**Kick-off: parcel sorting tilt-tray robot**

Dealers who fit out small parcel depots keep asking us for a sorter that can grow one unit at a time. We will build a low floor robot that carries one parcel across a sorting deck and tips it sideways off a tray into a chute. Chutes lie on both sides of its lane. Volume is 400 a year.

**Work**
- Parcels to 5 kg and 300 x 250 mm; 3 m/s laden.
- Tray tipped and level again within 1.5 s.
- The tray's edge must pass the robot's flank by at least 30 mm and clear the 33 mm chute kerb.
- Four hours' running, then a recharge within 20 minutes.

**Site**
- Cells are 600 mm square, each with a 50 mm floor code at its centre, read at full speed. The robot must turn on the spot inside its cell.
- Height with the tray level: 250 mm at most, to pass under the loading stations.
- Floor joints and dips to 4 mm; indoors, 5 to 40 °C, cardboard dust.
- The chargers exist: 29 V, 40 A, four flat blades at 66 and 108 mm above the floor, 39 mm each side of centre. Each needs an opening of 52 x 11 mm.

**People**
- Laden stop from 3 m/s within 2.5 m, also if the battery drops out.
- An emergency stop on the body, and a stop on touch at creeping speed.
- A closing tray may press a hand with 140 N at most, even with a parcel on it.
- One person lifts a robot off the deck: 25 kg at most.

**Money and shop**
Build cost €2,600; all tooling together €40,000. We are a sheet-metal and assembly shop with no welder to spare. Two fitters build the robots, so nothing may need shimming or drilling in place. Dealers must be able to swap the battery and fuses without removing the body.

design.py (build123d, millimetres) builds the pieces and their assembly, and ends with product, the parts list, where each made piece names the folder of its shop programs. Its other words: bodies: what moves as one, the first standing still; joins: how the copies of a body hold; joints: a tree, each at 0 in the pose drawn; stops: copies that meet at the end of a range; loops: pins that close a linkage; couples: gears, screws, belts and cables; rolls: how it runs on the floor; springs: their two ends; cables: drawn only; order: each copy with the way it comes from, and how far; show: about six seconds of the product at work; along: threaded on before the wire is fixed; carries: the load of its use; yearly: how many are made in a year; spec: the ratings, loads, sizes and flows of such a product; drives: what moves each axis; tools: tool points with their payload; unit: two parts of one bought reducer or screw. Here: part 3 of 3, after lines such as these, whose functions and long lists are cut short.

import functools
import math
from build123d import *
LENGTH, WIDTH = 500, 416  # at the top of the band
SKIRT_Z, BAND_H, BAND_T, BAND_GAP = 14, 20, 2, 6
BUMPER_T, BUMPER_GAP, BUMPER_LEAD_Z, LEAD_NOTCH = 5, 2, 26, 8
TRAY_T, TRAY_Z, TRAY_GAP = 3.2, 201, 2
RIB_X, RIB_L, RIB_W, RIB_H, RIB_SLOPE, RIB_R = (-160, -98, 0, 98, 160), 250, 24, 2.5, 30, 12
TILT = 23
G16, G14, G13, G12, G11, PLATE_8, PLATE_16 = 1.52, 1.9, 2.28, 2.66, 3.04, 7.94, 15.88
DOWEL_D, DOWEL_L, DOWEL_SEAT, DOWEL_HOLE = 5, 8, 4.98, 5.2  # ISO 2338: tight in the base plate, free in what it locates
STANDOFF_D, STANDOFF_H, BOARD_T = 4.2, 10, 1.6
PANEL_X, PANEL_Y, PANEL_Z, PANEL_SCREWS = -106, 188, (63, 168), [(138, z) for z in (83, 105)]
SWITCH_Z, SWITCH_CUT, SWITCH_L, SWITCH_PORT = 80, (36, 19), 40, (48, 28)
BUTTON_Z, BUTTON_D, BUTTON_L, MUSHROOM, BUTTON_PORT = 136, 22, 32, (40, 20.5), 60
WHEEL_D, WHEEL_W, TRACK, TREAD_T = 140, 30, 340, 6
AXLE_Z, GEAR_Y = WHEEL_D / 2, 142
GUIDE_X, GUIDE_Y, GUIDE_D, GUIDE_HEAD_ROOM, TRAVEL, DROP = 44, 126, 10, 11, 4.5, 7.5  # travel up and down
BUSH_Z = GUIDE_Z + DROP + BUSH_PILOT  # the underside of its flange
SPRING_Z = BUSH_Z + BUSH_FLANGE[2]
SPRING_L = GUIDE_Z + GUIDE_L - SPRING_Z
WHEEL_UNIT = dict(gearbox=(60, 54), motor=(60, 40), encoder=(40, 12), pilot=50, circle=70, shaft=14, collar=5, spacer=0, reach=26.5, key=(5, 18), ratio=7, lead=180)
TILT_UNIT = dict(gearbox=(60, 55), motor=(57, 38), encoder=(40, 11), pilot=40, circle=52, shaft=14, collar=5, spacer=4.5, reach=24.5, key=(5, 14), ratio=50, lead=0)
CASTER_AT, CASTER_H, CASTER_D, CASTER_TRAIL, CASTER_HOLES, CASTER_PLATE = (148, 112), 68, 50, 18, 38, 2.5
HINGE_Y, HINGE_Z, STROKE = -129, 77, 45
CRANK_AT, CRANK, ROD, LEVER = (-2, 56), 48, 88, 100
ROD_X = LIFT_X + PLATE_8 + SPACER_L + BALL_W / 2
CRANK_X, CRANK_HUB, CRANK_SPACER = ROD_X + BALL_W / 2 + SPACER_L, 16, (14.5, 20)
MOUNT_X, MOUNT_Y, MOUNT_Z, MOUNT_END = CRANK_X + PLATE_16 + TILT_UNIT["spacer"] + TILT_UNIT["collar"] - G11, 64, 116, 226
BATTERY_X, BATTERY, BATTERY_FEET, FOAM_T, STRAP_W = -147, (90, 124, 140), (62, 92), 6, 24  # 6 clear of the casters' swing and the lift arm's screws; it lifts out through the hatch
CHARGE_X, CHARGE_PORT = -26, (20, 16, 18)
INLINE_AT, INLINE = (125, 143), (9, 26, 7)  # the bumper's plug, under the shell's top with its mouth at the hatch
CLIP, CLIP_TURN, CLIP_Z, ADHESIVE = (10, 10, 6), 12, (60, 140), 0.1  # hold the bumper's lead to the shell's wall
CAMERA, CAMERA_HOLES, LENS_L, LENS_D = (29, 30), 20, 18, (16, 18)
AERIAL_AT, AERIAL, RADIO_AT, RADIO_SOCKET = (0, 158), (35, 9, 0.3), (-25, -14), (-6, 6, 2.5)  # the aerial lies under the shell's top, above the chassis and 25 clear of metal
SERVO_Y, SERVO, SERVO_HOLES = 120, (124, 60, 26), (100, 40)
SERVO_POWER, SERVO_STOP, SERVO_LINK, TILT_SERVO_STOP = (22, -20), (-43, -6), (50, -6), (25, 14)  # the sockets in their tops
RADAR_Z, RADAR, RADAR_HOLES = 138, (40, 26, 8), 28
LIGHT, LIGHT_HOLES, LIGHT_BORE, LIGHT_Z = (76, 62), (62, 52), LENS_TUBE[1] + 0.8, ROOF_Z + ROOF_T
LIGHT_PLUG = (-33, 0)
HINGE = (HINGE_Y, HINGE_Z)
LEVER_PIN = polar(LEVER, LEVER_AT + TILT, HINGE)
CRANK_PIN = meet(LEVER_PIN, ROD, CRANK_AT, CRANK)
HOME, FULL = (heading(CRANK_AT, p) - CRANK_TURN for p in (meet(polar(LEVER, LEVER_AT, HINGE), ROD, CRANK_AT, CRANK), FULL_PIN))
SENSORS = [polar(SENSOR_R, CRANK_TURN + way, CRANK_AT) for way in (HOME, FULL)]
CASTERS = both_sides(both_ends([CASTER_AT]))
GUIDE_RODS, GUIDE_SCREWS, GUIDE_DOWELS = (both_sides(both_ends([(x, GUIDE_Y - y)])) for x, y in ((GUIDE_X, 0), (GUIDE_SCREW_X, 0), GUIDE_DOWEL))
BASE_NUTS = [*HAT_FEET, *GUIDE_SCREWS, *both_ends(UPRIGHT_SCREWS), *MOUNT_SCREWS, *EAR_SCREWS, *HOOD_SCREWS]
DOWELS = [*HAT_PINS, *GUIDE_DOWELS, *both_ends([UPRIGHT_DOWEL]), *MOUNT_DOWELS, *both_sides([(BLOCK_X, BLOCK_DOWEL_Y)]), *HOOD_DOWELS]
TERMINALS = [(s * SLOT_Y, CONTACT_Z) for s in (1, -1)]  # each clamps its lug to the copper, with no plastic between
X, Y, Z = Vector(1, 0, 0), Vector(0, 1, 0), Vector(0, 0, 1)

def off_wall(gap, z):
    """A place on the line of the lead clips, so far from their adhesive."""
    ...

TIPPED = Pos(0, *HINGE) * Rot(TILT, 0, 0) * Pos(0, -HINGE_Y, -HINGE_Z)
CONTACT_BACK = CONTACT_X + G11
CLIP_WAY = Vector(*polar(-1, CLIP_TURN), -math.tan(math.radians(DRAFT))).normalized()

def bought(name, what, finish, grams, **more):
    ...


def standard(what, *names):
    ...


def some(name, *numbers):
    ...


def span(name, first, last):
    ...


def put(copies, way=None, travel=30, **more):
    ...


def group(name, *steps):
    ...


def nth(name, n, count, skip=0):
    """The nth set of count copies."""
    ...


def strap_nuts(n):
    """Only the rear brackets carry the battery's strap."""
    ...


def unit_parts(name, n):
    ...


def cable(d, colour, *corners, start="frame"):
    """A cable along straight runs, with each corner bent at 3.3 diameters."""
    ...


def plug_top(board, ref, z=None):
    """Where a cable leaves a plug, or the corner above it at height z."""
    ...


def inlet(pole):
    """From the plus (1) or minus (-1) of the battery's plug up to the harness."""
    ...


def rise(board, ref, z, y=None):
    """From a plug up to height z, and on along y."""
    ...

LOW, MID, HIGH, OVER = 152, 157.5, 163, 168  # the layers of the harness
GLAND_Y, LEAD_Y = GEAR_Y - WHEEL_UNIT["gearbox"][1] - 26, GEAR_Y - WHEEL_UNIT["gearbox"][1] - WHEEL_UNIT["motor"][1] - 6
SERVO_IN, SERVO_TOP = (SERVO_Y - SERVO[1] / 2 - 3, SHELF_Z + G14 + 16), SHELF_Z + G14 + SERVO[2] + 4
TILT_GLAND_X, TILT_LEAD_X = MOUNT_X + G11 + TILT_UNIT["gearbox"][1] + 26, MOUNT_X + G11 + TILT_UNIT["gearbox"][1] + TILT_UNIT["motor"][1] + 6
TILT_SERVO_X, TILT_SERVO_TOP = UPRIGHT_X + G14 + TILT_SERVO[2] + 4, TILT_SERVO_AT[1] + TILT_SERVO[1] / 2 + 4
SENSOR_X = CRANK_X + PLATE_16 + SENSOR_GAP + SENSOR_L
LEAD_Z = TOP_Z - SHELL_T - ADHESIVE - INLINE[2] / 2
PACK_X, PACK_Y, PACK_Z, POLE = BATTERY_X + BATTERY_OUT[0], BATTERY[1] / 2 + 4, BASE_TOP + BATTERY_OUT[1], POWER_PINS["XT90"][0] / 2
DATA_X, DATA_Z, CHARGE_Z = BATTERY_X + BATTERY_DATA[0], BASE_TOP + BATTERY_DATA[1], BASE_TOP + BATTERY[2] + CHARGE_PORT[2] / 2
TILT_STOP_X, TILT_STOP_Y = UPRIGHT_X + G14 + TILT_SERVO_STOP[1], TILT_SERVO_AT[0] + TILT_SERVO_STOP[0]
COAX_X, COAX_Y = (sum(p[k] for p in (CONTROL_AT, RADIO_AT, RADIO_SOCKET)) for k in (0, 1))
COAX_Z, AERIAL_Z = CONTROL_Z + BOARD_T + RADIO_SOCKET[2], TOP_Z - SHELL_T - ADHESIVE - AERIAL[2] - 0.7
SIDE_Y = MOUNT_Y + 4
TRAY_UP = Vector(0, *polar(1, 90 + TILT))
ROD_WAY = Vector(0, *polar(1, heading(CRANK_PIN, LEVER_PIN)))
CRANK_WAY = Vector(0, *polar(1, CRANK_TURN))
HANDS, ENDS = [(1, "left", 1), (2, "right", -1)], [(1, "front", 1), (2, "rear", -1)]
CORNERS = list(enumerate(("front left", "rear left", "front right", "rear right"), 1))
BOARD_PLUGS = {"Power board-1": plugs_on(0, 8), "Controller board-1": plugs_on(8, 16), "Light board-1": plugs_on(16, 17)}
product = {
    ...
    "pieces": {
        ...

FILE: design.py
        **{name: piece for n in (2, 3, 4, 5) for name, piece in bought(f"Plug XH{n}", f"JST XH connector, {n} ways, plug and socket, 3 A", "white plastic", 0.5).items()},
        **standard("ISO7380 M3x6", "Camera screw", "Board screw", "Collar screw"), **standard("ISO7380 M3x8", "Radar screw"), **standard("ISO7380 M4x6", "Deck screw", "Shelf screw"),
        **standard("ISO7380 M4x8", "Servo screw", "Panel screw", "Guard screw"), **standard("ISO4762 M4x6", "Bushing screw"), **standard("ISO7380 M5x6", "Strap screw"),
        **standard("ISO7380 M5x8", "Shell screw", "Tray screw", "Upright screw", "Bracket screw", "Caster screw", "Foot screw", "Tilt bracket screw", "Hood screw"),
        **standard("ISO7380 M5x10", "Carrier screw", "Block screw", "Guide screw"), **standard("ISO7380 M5x12", "Tilt motor screw", "Terminal screw", "Carrier bush screw"),
        **standard("ISO7380 M5x16", "Contact block screw"), **standard("ISO7380 M5x20", "Tie screw"), **standard("ISO7380 M5x25", "Contact screw"),
        **standard("ISO7380 M8x25", "Arm screw"), **standard("ISO7380 M8x30", "Crank screw"), **standard("ISO4762 M5x12", "Gearbox screw", "Wheel screw", "Crank end screw"),
        **standard("ROD M8x45", "Rod stud"), **standard("ISO4035 M8", "Rod nut"), **standard("ISO4035 M8x1", "Sensor nut"), **standard("ISO7040 M5", "Contact nut"),
        **standard("CLINCH M3", "Collar nut"), **standard("CLINCH M4", "Shelf nut", "Flange nut", "Panel nut", "Guard nut"), **standard("CLINCH M5", "Base nut", "Caster nut", "Strap nut"),
        **standard("STANDOFF M3x10", "Board standoff"), **standard("INSERT M3x4", "Hood insert"), **standard("INSERT M5x6", "Tray insert", "Shell insert"),
        **standard("ISO2338 5x8", "Dowel"), **standard("BEARING 6001", "Bearing outer ring", "Bearing inner ring"), **standard("FOOT 20x5", "Rest pad"),
    },
    "bodies": {
        "frame": ["Base plate-1"],
        **{f"{hand} slide": [f"Drive slide-{n}", *nth("Ball bushing", n, 2), *nth("Bushing screw", n, 4), *nth("Gearbox screw", n, 4), *(f"Wheel {p}-{n}" for p in ("gearbox", "stator", "encoder"))] for n, hand, _ in HANDS},
        **{f"{hand} wheel": [f"{p}-{n}" for p in ("Wheel shaft", "Wheel key", "Wheel hub", "Tread", "Wheel washer", "Wheel screw")] for n, hand, _ in HANDS},
        **{f"{hand} rotor": [f"Wheel rotor-{n}"] for n, hand, _ in HANDS},
        **{f"{corner} fork": [f"Caster fork-{n}"] for n, corner in CORNERS},
        **{f"{corner} caster": [f"Caster wheel-{n}"] for n, corner in CORNERS},
        "tray": ["Tray-1", "Tray carrier-1", "Tie bar-1", "Rod spacer-2", "Arm screw-1", "Rod ball-2", *(c for p in ("Lift arm", "Hinge shaft", "Bearing inner ring") for c in span(p, 1, 2)),
                 *(c for p in ("Carrier screw", "Carrier bush", "Carrier bush screw") for c in span(p, 1, 2)), *(c for p in ("Tray pad", "Tray insert", "Tray screw") for c in span(p, 1, 4)), *span("Tie screw", 1, 6)],
        "crank": ["Crank-1", "Tilt shaft-1", "Crank key-1", "Crank spacer-1", "Crank washer-1", "Crank end screw-1", "Rod spacer-1", "Crank screw-1", "Rod ball-1"],
        "rod": ["Rod stud-1", *span("Rod end", 1, 2), *span("Rod nut", 1, 2)],
        "tilt rotor": ["Tilt rotor-1"],
    },
    "joins": [
        ["Band-1", "Shell-1", "glue"], ["Bumper-1", "Band-1", "glue"], ["Battery pad-1", "Battery strap-1", "glue"], ["Main switch-1", "Switch panel-1", "snap"],
        *([c, "Shell-1", "glue"] for c in ["Bumper plug-1", "Aerial-1", *span("Lead clip", 1, 2), *span("Shell block", 1, 4)]),
        ["Camera window-1", "Camera hood-1", "glue"], ["Light window-1", "Camera hood-1", "glue"], ["Lens seal-1", "Code camera-1", "glue"], *([c, "Camera hood-1", "press"] for c in span("Hood insert", 1, 4)),
        *([f"Buffer-{n}", f"Guide rod-{n}", "press"] for n in range(1, 5)),
        *([c, f"Caster bracket-{n}", "press"] for n, _ in CORNERS for c in nth("Caster nut", n, 4) + strap_nuts(n)),
        *([c, "Rear upright-1", "press"] for c in span("Panel nut", 1, 2)), *([c, "Crank guard-1", "press"] for c in span("Guard nut", 1, 2)), *([c, "Switch panel-1", "press"] for c in span("Collar nut", 1, 2)),
        *([c, "Deck-1", "glue"] for c in span("Rest pad", 1, 2)),
        *([c, "Shelf-1", "press"] for c in span("Shelf nut", 1, 4) + span("Board standoff", 1, 6)), *([c, "Tilt bracket-1", "press"] for c in span("Board standoff", 7, 10)),
        *([c, "Base plate-1", "press"] for c in span("Base nut", 1, len(BASE_NUTS)) + span("Dowel", 1, len(DOWELS))),
        *([c, f"{end.title()} upright-1", "press"] for n, end, _ in ENDS for c in nth("Flange nut", n, 3)),
        *([c, "Shelf-1", "snap"] for c in span("Grommet", 1, 2)), ["Edge trim-1", "Front upright-1", "snap"], ["Edge trim-2", "Rear upright-1", "snap"],
        *([f"Tray pad-{n}", "Tray-1", "glue"] for n in range(1, 5)),
        *([f"{a}-{n}", f"{b}-{n}", "press"] for n in range(1, 5) for a, b in (("Tray insert", "Tray pad"), ("Shell insert", "Shell block"))),  # knurled, and melted in hot
        *([f"{a}-{n}", f"{b}-{n}", how] for n in (1, 2) for a, b, how in (("Tread", "Wheel hub", "overmould"), ("Hinge shaft", "Lift arm", "press"), ("Bearing inner ring", "Hinge shaft", "press"),
                                                                        ("Bearing outer ring", "Bearing block", "press"))),
        *([c, pcb, "solder"] for pcb, copies in BOARD_PLUGS.items() for c in copies),
    ],
    "joints": [
        {"name": "crank", "type": "hinge", "on": "frame", "moves": "crank", "at": [CRANK_X, *CRANK_AT], "axis": [1, 0, 0], "range": [HOME, FULL]},
        {"name": "rod", "type": "hinge", "on": "crank", "moves": "rod", "at": [ROD_X, *CRANK_PIN], "axis": [1, 0, 0]},
        {"name": "tilt", "type": "hinge", "on": "frame", "moves": "tray", "at": [0, *HINGE], "axis": [1, 0, 0], "range": [-TILT, STROKE - TILT]},
        {"name": "tilt rotor", "type": "hinge", "on": "frame", "moves": "tilt rotor", "at": [TILT_GLAND_X, *CRANK_AT], "axis": [1, 0, 0]},
        # On a level floor the slides stay at 0; they drop over a dip, and down to their feet only when the robot is lifted.
        *({"name": f"{hand} suspension", "type": "slide", "on": "frame", "moves": f"{hand} slide", "at": [GUIDE_X, s * GUIDE_Y, BUSH_Z], "axis": [0, 0, 1], "range": [-DROP, TRAVEL]} for _, hand, s in HANDS),
        *({"name": f"{hand} {part}", "type": "hinge", "on": f"{hand} slide", "moves": f"{hand} {part}", "at": [0, s * y, AXLE_Z], "axis": [0, 1, 0]} for _, hand, s in HANDS for part, y in (("wheel", TRACK / 2), ("rotor", GLAND_Y))),
        *({"name": f"{corner} swivel", "type": "hinge", "on": "frame", "moves": f"{corner} fork", "at": [*CASTERS[n - 1], CASTER_H - 8], "axis": [0, 0, 1]} for n, corner in CORNERS),
        *({"name": f"{corner} caster", "type": "hinge", "on": f"{corner} fork", "moves": f"{corner} caster", "at": [CASTERS[n - 1][0] - CASTER_TRAIL, CASTERS[n - 1][1], CASTER_D / 2], "axis": [0, 1, 0]} for n, corner in CORNERS),
    ],
    "loops": [{"between": ["rod", "tray"], "at": [ROD_X, *LEVER_PIN], "axis": [1, 0, 0]}],
    "couples": [
        {"follows": "tilt rotor", "drive": "crank", "ratio": TILT_UNIT["ratio"], "between": ["Tilt rotor-1", "Tilt shaft-1"], "unit": True},
        *({"follows": f"{hand} rotor", "drive": f"{hand} wheel", "ratio": WHEEL_UNIT["ratio"], "between": [f"Wheel rotor-{n}", f"Wheel shaft-{n}"], "unit": True} for n, hand, _ in HANDS),
    ],
    "stops": [{"joint": "tilt", "at": -TILT, "between": ["Tray carrier-1", "Rest pad-1"]},
              *({"joint": f"{hand} suspension", "at": end, "between": [f"Ball bushing-{2 * n}", stop]} for n, hand, _ in HANDS for end, stop in ((-DROP, f"Guide foot-{n}"), (TRAVEL, f"Buffer-{2 * n}")))],
    "springs": [{"copy": f"Spring-{n}", "from": ["left slide" if y > 0 else "right slide", [x, y, SPRING_Z]], "to": ["frame", [x, y, SPRING_Z + SPRING_L]]} for n, (x, y) in enumerate(GUIDE_RODS, 1)],
    "drives": [
        {"joint": "crank", "by": ["Tilt stator-1", "Tilt rotor-1"], "rated": 8, "peak": 16, "speed": 360},
        *({"joint": f"{hand} wheel", "by": [f"Wheel stator-{n}", f"Wheel rotor-{n}"], "rated": 3, "peak": 6, "speed": 2460} for n, hand, _ in HANDS),
    ],
    "tools": [{"on": "Tray-1", "at": list((TIPPED * Pos(0, 0, TRAY_Z + RIB_H)).position), "payload_kg": 5}],
    "rolls": {"along": [1, 0, 0], "wheels": [*([f"{hand} wheel", f"Tread-{n}"] for n, hand, _ in HANDS), *([f"{corner} caster", f"Caster wheel-{n}"] for n, corner in CORNERS)]},
    # Rails. 24 V, 19 A rated and 39 A peak: battery, 40 A breaker (the main switch), 6 mm2 leads, power board J1 (XT90), 40 A relay K1. Then 30 A fuse F1, J2 (XT60) and 4 mm2 to the
    #   wheel servo drive (30 A peak); 10 A fuse F2, relay K4, J3 (XT30) and 1.5 mm2 to the tilt servo drive (8 A peak).
    #   24 V logic, 1.5 A: self-resetting fuse F3, ahead of K1; J7 to the wheel servo drive and J8 to the tilt servo drive, each in one cable with ground and RUN.
    #   12 V, 1 A: converter U1 on the power board, J4 to controller J1; feeds camera, ring light, radar, tilt sensors and stop loop. 3.3 V, 0.5 A: converter U1 on the controller.
    #   Charging, 29 V 40 A: the two contacts, straight to the pack's own charge port; its protection board keeps them dead off the charger.
    # Wheel motors and encoders: the wheel servo drive, a phase cable and an encoder cable each. Tilt motor and encoder: the tilt servo drive, likewise.
    # CAN: controller J2, tilt servo drive, wheel servo drive; controller J5 to the battery (both JST PH). Camera: J3. Ring light: J4. Home and full-tilt sensors: J6, J7. Radar: J8.
    #   The bus ends in 120 ohm at the controller (R9) and in the wheel servo drive; the battery's lead is a stub.
    #   Aerial: its coaxial lead to the socket on the controller's radio module U2.
    # Stop loop: the emergency stop (power board J5) and the bumper (J6, screened) hold the latch K3. Either drops it, and with it RUN, which is wired to the quick-stop input
    #   of each drive (J7, J8) and to the coil of K4. K4 cuts the tray's drive off within 20 ms and lays 2.2 ohm across it. The wheels brake into the battery (3 m/s to rest
    #   in 1.33 s and 2 m). 1.7 s after the trip K1 and K2 drop: the wheel drive is cut off, with 1 ohm across its supply. On starting, K2 charges the drives through that 1 ohm.
    # Loss of the battery under way (breaker, or the pack's protection): the supply falls toward the motors' 20 V, and under 21.2 V the comparator U2 drops all four relays
    #   without the delay, so the 1 ohm stops the laden robot in about 2.4 m. If the drives are braking at that moment, the chopper Q5 holds the rail at 31 V with 2.2 ohm (430 W).
    #   K3 stays out until the operator has the controller raise ENABLE anew; the controller reads RUN and the drive rail (J4), so it knows of a trip or a welded relay.
    "cables": [
        cable(5, "red", (PACK_X - POLE, PACK_Y, PACK_Z), (PACK_X - POLE, 95, PACK_Z), (PANEL_X - 9, 128, SWITCH_Z), (PANEL_X - 9, PANEL_Y - SWITCH_L, SWITCH_Z)),
        cable(5, "red", *inlet(1), (PANEL_X + 9, 113, HIGH), (PANEL_X + 9, 113, SWITCH_Z), (PANEL_X + 9, PANEL_Y - SWITCH_L, SWITCH_Z)),
        cable(5, "black", *inlet(-1), (PACK_X + POLE, 95, HIGH), (PACK_X + POLE, 95, PACK_Z), (PACK_X + POLE, PACK_Y, PACK_Z)),
        *(cable(6, colour, (CONTACT_BACK + 4, y, z + 16), (CONTACT_BACK + 4, y, CHARGE_Z), (BATTERY_X + CHARGE_X - CHARGE_PORT[0] / 2, y, CHARGE_Z)) for (y, z), colour in zip(TERMINALS, ("red", "black"))),
        cable(8, "red", *rise("power", "J2", 172, SERVO_Y + SERVO_POWER[1]), (SERVO_POWER[0], SERVO_Y + SERVO_POWER[1], SERVO_TOP)),
        cable(3, "green", *rise("power", "J7", MID, SERVO_Y + SERVO_STOP[1]), (SERVO_STOP[0], SERVO_Y + SERVO_STOP[1], SERVO_TOP)),
        cable(3, "green", *rise("power", "J8", MID, TILT_STOP_Y), (TILT_STOP_X, TILT_STOP_Y, MID), (TILT_STOP_X, TILT_STOP_Y, TILT_SERVO_TOP)),
        cable(5, "red", *rise("power", "J3", HIGH, 95), (TILT_SERVO_X - 12, 95, HIGH), (TILT_SERVO_X - 12, 95, TILT_SERVO_TOP)),
        cable(5, "orange", (32, GLAND_Y, AXLE_Z), (48.6, GLAND_Y, AXLE_Z), (48.6, GLAND_Y, SERVO_IN[1]), (48.6, *SERVO_IN), start="left slide"),
        cable(5, "orange", (32, -GLAND_Y, AXLE_Z), (56, -GLAND_Y, AXLE_Z), (56, GLAND_Y, AXLE_Z), (56, GLAND_Y, SERVO_IN[1]), (56, *SERVO_IN), start="right slide"),
        cable(4, "grey", (-23, LEAD_Y, AXLE_Z), (-48, LEAD_Y, AXLE_Z), (-48, 66, 86), (-48, 66, SERVO_IN[1]), (-48, *SERVO_IN), start="left slide"),
        cable(4, "grey", (-23, -LEAD_Y, AXLE_Z), (-55, -LEAD_Y, AXLE_Z), (-55, 66, AXLE_Z), (-55, 66, SERVO_IN[1]), (-55, *SERVO_IN), start="right slide"),
        cable(5, "orange", (TILT_SERVO_X, 90, 90), (TILT_GLAND_X, 90, 90), (TILT_GLAND_X, 48, CRANK_AT[1]), (TILT_GLAND_X, CRANK_AT[0] + 30.5, CRANK_AT[1])),
        cable(4, "grey", (TILT_SERVO_X, 102, 90), (TILT_LEAD_X - 8, 102, 90), (TILT_LEAD_X, 48, CRANK_AT[1]), (TILT_LEAD_X, CRANK_AT[0] + 23, CRANK_AT[1])),
        cable(3.5, "black", *rise("power", "J4", LOW, 108), *rise("control", "J1", LOW, 108)[::-1]),
        cable(3, "violet", *rise("control", "J2", LOW, 88), (plug_top("control", "J2")[0], 88, 128), (plug_top("control", "J2")[0] - 16, 133, 115), (TILT_SERVO_X, 133, 115)),
        cable(3, "violet", *((x, SERVO_Y + SERVO_LINK[1], z) for x, z in ((SERVO_LINK[0], SERVO_TOP), (SERVO_LINK[0], MID), (TILT_SERVO_X - 16, MID), (TILT_SERVO_X - 16, TILT_SERVO_TOP)))),
        cable(3.5, "blue", (-CAMERA[0] / 2, 0, 97), (-49, 0, 97), (-49, 57, 97), (-49, 57, LOW), (-49, 124, LOW), *rise("control", "J3", LOW, 124)[::-1]),
        *(cable(1.5, "white", *((x + o, y, z) for x, y, z in ((*LIGHT_PLUG, LIGHT_Z + BOARD_T + 10), (*LIGHT_PLUG, 90), (-58, 30, 90), (-58, 57, 90), (-55, 57, LOW), (-55, 130 - o, LOW))),
                *((x - o, y, z) for x, y, z in rise("control", "J4", LOW, 130 - o)[::-1])) for o in (1.25, -1.25)),
        cable(3, "violet", (DATA_X, PACK_Y, DATA_Z), (DATA_X, 134, DATA_Z), (DATA_X, 134, HIGH), (180, 134, HIGH), *rise("control", "J5", HIGH, 106)[::-1]),
        cable(3, "black", (SENSOR_X, *SENSORS[0]), (SENSOR_X + 11, *SENSORS[0]), (SENSOR_X + 11, SIDE_Y, SENSORS[0][1]), *rise("control", "J6", LOW, SIDE_Y)[::-1]),
        cable(3, "black", (SENSOR_X, *SENSORS[1]), (SENSOR_X + 11, *SENSORS[1]), (SENSOR_X + 11, -SIDE_Y, SENSORS[1][1]), *rise("control", "J7", LOW, -SIDE_Y)[::-1]),
        cable(3, "black", (MOUNT_END + 7, -10, RADAR_Z + RADAR[1] / 2), (MOUNT_END + 7, -10, HIGH), *rise("control", "J8", HIGH)[::-1]),
        *(cable(2, "yellow", *((x + o, y, z) for x, y, z in rise("power", "J5", MID, 120 + o)), (PANEL_X - o, 120 + o, MID), (PANEL_X - o, 120 + o, BUTTON_Z), (PANEL_X - o, PANEL_Y + G16 - BUTTON_L, BUTTON_Z))
          for o in (1.25, -1.25)),
        # The aerial and its lead come off with the shell; the lead is plugged to the radio module through the hatch.
        cable(1.2, "black", (AERIAL_AT[0] + 3, AERIAL_AT[1], AERIAL_Z), (30, AERIAL_AT[1], AERIAL_Z), (100, AERIAL_AT[1], OVER + 2), (COAX_X, 140, OVER + 2), (COAX_X, COAX_Y + 12, OVER + 2),
              (COAX_X, COAX_Y + 12, COAX_Z), (COAX_X, COAX_Y, COAX_Z)),
        # The bumper's lead is clipped to the shell and comes off with it; the chassis' lead is plugged to it through the hatch.
        cable(3, "yellow", (LENGTH / 2 + BAND_T, 0, BUMPER_LEAD_Z), (241.5, 0, BUMPER_LEAD_Z), (241.5, 35, BUMPER_LEAD_Z), off_wall(CLIP[2] / 2, BUMPER_LEAD_Z), off_wall(CLIP[2] / 2, 174), (INLINE_AT[0], 180, LEAD_Z - 2),
              (INLINE_AT[0], INLINE_AT[1] + INLINE[1] / 2, LEAD_Z)),
        cable(3, "yellow", (INLINE_AT[0], INLINE_AT[1] - INLINE[1] / 2, LEAD_Z), (INLINE_AT[0], 114, LEAD_Z - 2), (95, 114, OVER), *rise("power", "J6", OVER, 114)[::-1]),
    ],
    "order": [
        put("Base plate-1"), put(span("Base nut", 1, len(BASE_NUTS)), -Z), put(span("Dowel", 1, len(DOWELS)), Z),
        group("ring light", put("Light board-1"), put(BOARD_PLUGS["Light board-1"], Z)),
        group("hood", put("Camera hood-1"), put(span("Hood insert", 1, 4), Z), put(["Camera window-1", "Light window-1"], -Z, 60), put("@ring light", Z), put(span("Board screw", 11, 14), Z)),
        put("@hood", Z), put(span("Hood screw", 1, 2), Z),
        *(step for n, corner in CORNERS for step in (
            group(f"{corner} caster", put(f"Caster bracket-{n}"), put(nth("Caster nut", n, 4), Z), *(put(c, -Z) for c in strap_nuts(n)),
                  put([f"Caster {p}-{n}" for p in ("plate", "fork", "wheel")], -Z, 70), put(nth("Caster screw", n, 4), -Z, 70)),
            put(f"@{corner} caster", Z, 80), put(nth("Bracket screw", n, 2), Z))),
        # Each drive is built on the bench as one module, whose springs are captive under their washers. Its bushings are screwed down only once they have settled on the rods.
        *(step for n, hand, s in HANDS for step in (
            group(f"{hand} wheel", put(f"Wheel hub-{n}"), put(f"Tread-{n}", in_place="poured")),  # the tread is injected round the hub
            group(f"{hand} guide", put(f"Guide foot-{n}"), put(nth("Guide rod", n, 2), Z), put(nth("Guide screw", n, 2), -Z)),
            group(f"{hand} drive", put(f"Drive slide-{n}"), put(nth("Ball bushing", n, 2), Z), put(f"@{hand} guide", -Z, 80), put(nth("Bushing screw", n, 4), Z, 70),
                  put(unit_parts("Wheel", n), -s * Y, 80), put(nth("Gearbox screw", n, 4), s * Y), put(nth("Buffer", n, 2), Z), put(nth("Spring", n, 2), Z, 80), put(nth("Spring washer", n, 2), Z),
                  put(nth("Guide screw", n, 2, 4), Z), put(f"Wheel key-{n}", X, 20), put(f"@{hand} wheel", s * Y, 40), put(f"Wheel washer-{n}", s * Y), put(f"Wheel screw-{n}", s * Y)),
            put(f"@{hand} drive", Z, 90), put(nth("Foot screw", n, 2), Z))),
        *(step for n, end, s in ENDS for step in (
            group(f"{end} bearing", put(f"Bearing block-{n}"), put([f"Bearing outer ring-{n}", f"Bearing inner ring-{n}"], s * X)),
            group(f"{end} upright", put(f"{end.title()} upright-1"), put(nth("Flange nut", n, 3), -Z), *([put(span("Panel nut", 1, 2), X)] if s < 0 else []),
                  put(f"Edge trim-{n}", s * X), put(f"@{end} bearing", -s * X), put(span("Block screw", 2 * n - 1, 2 * n), s * X)),
            group(f"{end} lift arm", put(f"Lift arm-{n}"), put(f"Hinge shaft-{n}", -s * X)))),
        group("power", put("Power board-1"), put(BOARD_PLUGS["Power board-1"], Z)),
        group("frame", put("Shelf-1"), put(span("Shelf nut", 1, 2), -X), put(span("Shelf nut", 3, 4), X), put(span("Board standoff", 1, 6), -Z), put(span("Grommet", 1, 2), Z), put("Code camera-1", -Z),
              put(span("Camera screw", 1, 4), Z), put("Lens seal-1", -Z), put("Wheel servo drive-1", Z), put(span("Servo screw", 1, 4), -Z), put("@power", Z), put(span("Board screw", 1, 6), Z),
              put("@front upright", X), put(span("Shelf screw", 1, 2), X), put("Tilt servo drive-1", X), put(span("Servo screw", 5, 8), -X), put("@rear upright", -X), put(span("Shelf screw", 3, 4), -X),
              put("Tie bar-1", -X, 180), put("@front lift arm", X), put(span("Tie screw", 1, 3), X), put("@rear lift arm", -X), put(span("Tie screw", 4, 6), -X)),
        put("@frame", Z, 140), put(span("Upright screw", 1, 4), Z, 190),
        group("panel", put("Switch panel-1"), put(span("Collar nut", 1, 2), -Y), put("Main switch-1", Y, 50)), put("@panel", Y, 70), put(span("Panel screw", 1, 2), -X),
        group("controller", put("Controller board-1"), put(BOARD_PLUGS["Controller board-1"], Z)),
        group("guard", put("Crank guard-1"), put(span("Guard nut", 1, 2), -X)),
        # The rod is set to length on a gauge with two pins.
        group("rod", put("Rod stud-1"), put("Rod nut-1", -ROD_WAY), put("Rod nut-2", ROD_WAY), put(["Rod end-1", "Rod ball-1"], -ROD_WAY), put(["Rod end-2", "Rod ball-2"], ROD_WAY)),
        group("tilt drive", put("Tilt bracket-1"), put(span("Board standoff", 7, 10), -Z, 15), put(span("Tilt sensor", 1, 2), X), put(some("Sensor nut", 1, 3), -X), put(some("Sensor nut", 2, 4), X, 50),
              put(unit_parts("Tilt", 1), X, 120), put(span("Tilt motor screw", 1, 4), -X), put("Crank spacer-1", -X), put("Crank key-1", CRANK_WAY, 20), put("Crank-1", -X),
              put("Crank washer-1", -X), put("Crank end screw-1", -X),
              put("@guard", Z, 110), put(span("Guard screw", 1, 2), X), put("Rod spacer-1", -X), put("@rod", -X), put("Crank screw-1", -X),
              put("Obstacle radar-1", X), put(span("Radar screw", 1, 2), -X), put("@controller", Z), put(span("Board screw", 7, 10), Z)),
        put("@tilt drive", path=[[0, 0, DOWEL_L], [2, 0, 0], [0, 0, 220]]), put(span("Tilt bracket screw", 1, 2), Z, 120), put("Rod spacer-2", Z), put("Arm screw-1", X),
        group("contacts", put("Contact block-1"), put(span("Charging contact", 1, 2), X), put(span("Contact screw", 1, 4) + span("Terminal screw", 1, 2), -X), put(span("Cable lug", 1, 2), X), put(span("Contact nut", 1, 6), X)),
        put("@contacts", Z), put(span("Contact block screw", 1, 2), Z), put("Deck strip-1", -Y, 70), put(span("Deck screw", 5, 6), Z),
        group("cover", put("Shell-1"), put(span("Shell block", 1, 4), -Z), put(span("Shell insert", 1, 4), -Z), put("Band-1", in_place="wound"), put("Bumper-1", in_place="wound"),
              put(span("Lead clip", 1, 2), CLIP_WAY), put(["Bumper plug-1", "Aerial-1"], -Z)),
        put("@cover", Z, 250), put(span("Shell screw", 1, 4), -Z),
        group("stop", put("Button collar-1"), put("Stop button-1", Y, 40), put("Button nut-1", -Y, 40)), put("@stop", Y, 60), put(span("Collar screw", 1, 2), Y),
        # Battery, fuses and plugs are reached through the hatch, with the shell in place.
        put("Battery-1", Z, 200), group("strap", put("Battery strap-1"), put("Battery pad-1", -Z, 90)), put("@strap", Z, 140), put(span("Strap screw", 1, 2), Z),
        group("deck", put("Deck-1"), put(span("Rest pad", 1, 2), Z)), put("@deck", Z, 70), put(span("Deck screw", 1, 4), Z),
        group("tray", put("Tray-1"), put(span("Tray pad", 1, 4), -TRAY_UP), put(span("Tray insert", 1, 4), -TRAY_UP), put("Tray carrier-1", -TRAY_UP), put(span("Tray screw", 1, 4), -TRAY_UP)),
        put("@tray", TRAY_UP, 80), put(span("Carrier screw", 1, 2), -X), put(span("Carrier bush", 1, 2), X), put(span("Carrier bush screw", 1, 2), X),
    ],
    "show": [{"move": {"crank": HOME}, "seconds": 0.7}, {"move": {"roll": 600}, "seconds": 1.5}, {"move": {"crank": FULL}, "seconds": 1}, {"move": {"crank": HOME}, "seconds": 1},
             {"move": {"roll": 0}, "seconds": 1.3}, {"move": {"crank": 0}, "seconds": 0.6}],
    "carries": [{"on": ["Tray-1"], "newtons": 50}],
    "spec": {"grams": 20000, "volts": 24, "run_hours": 4},
}
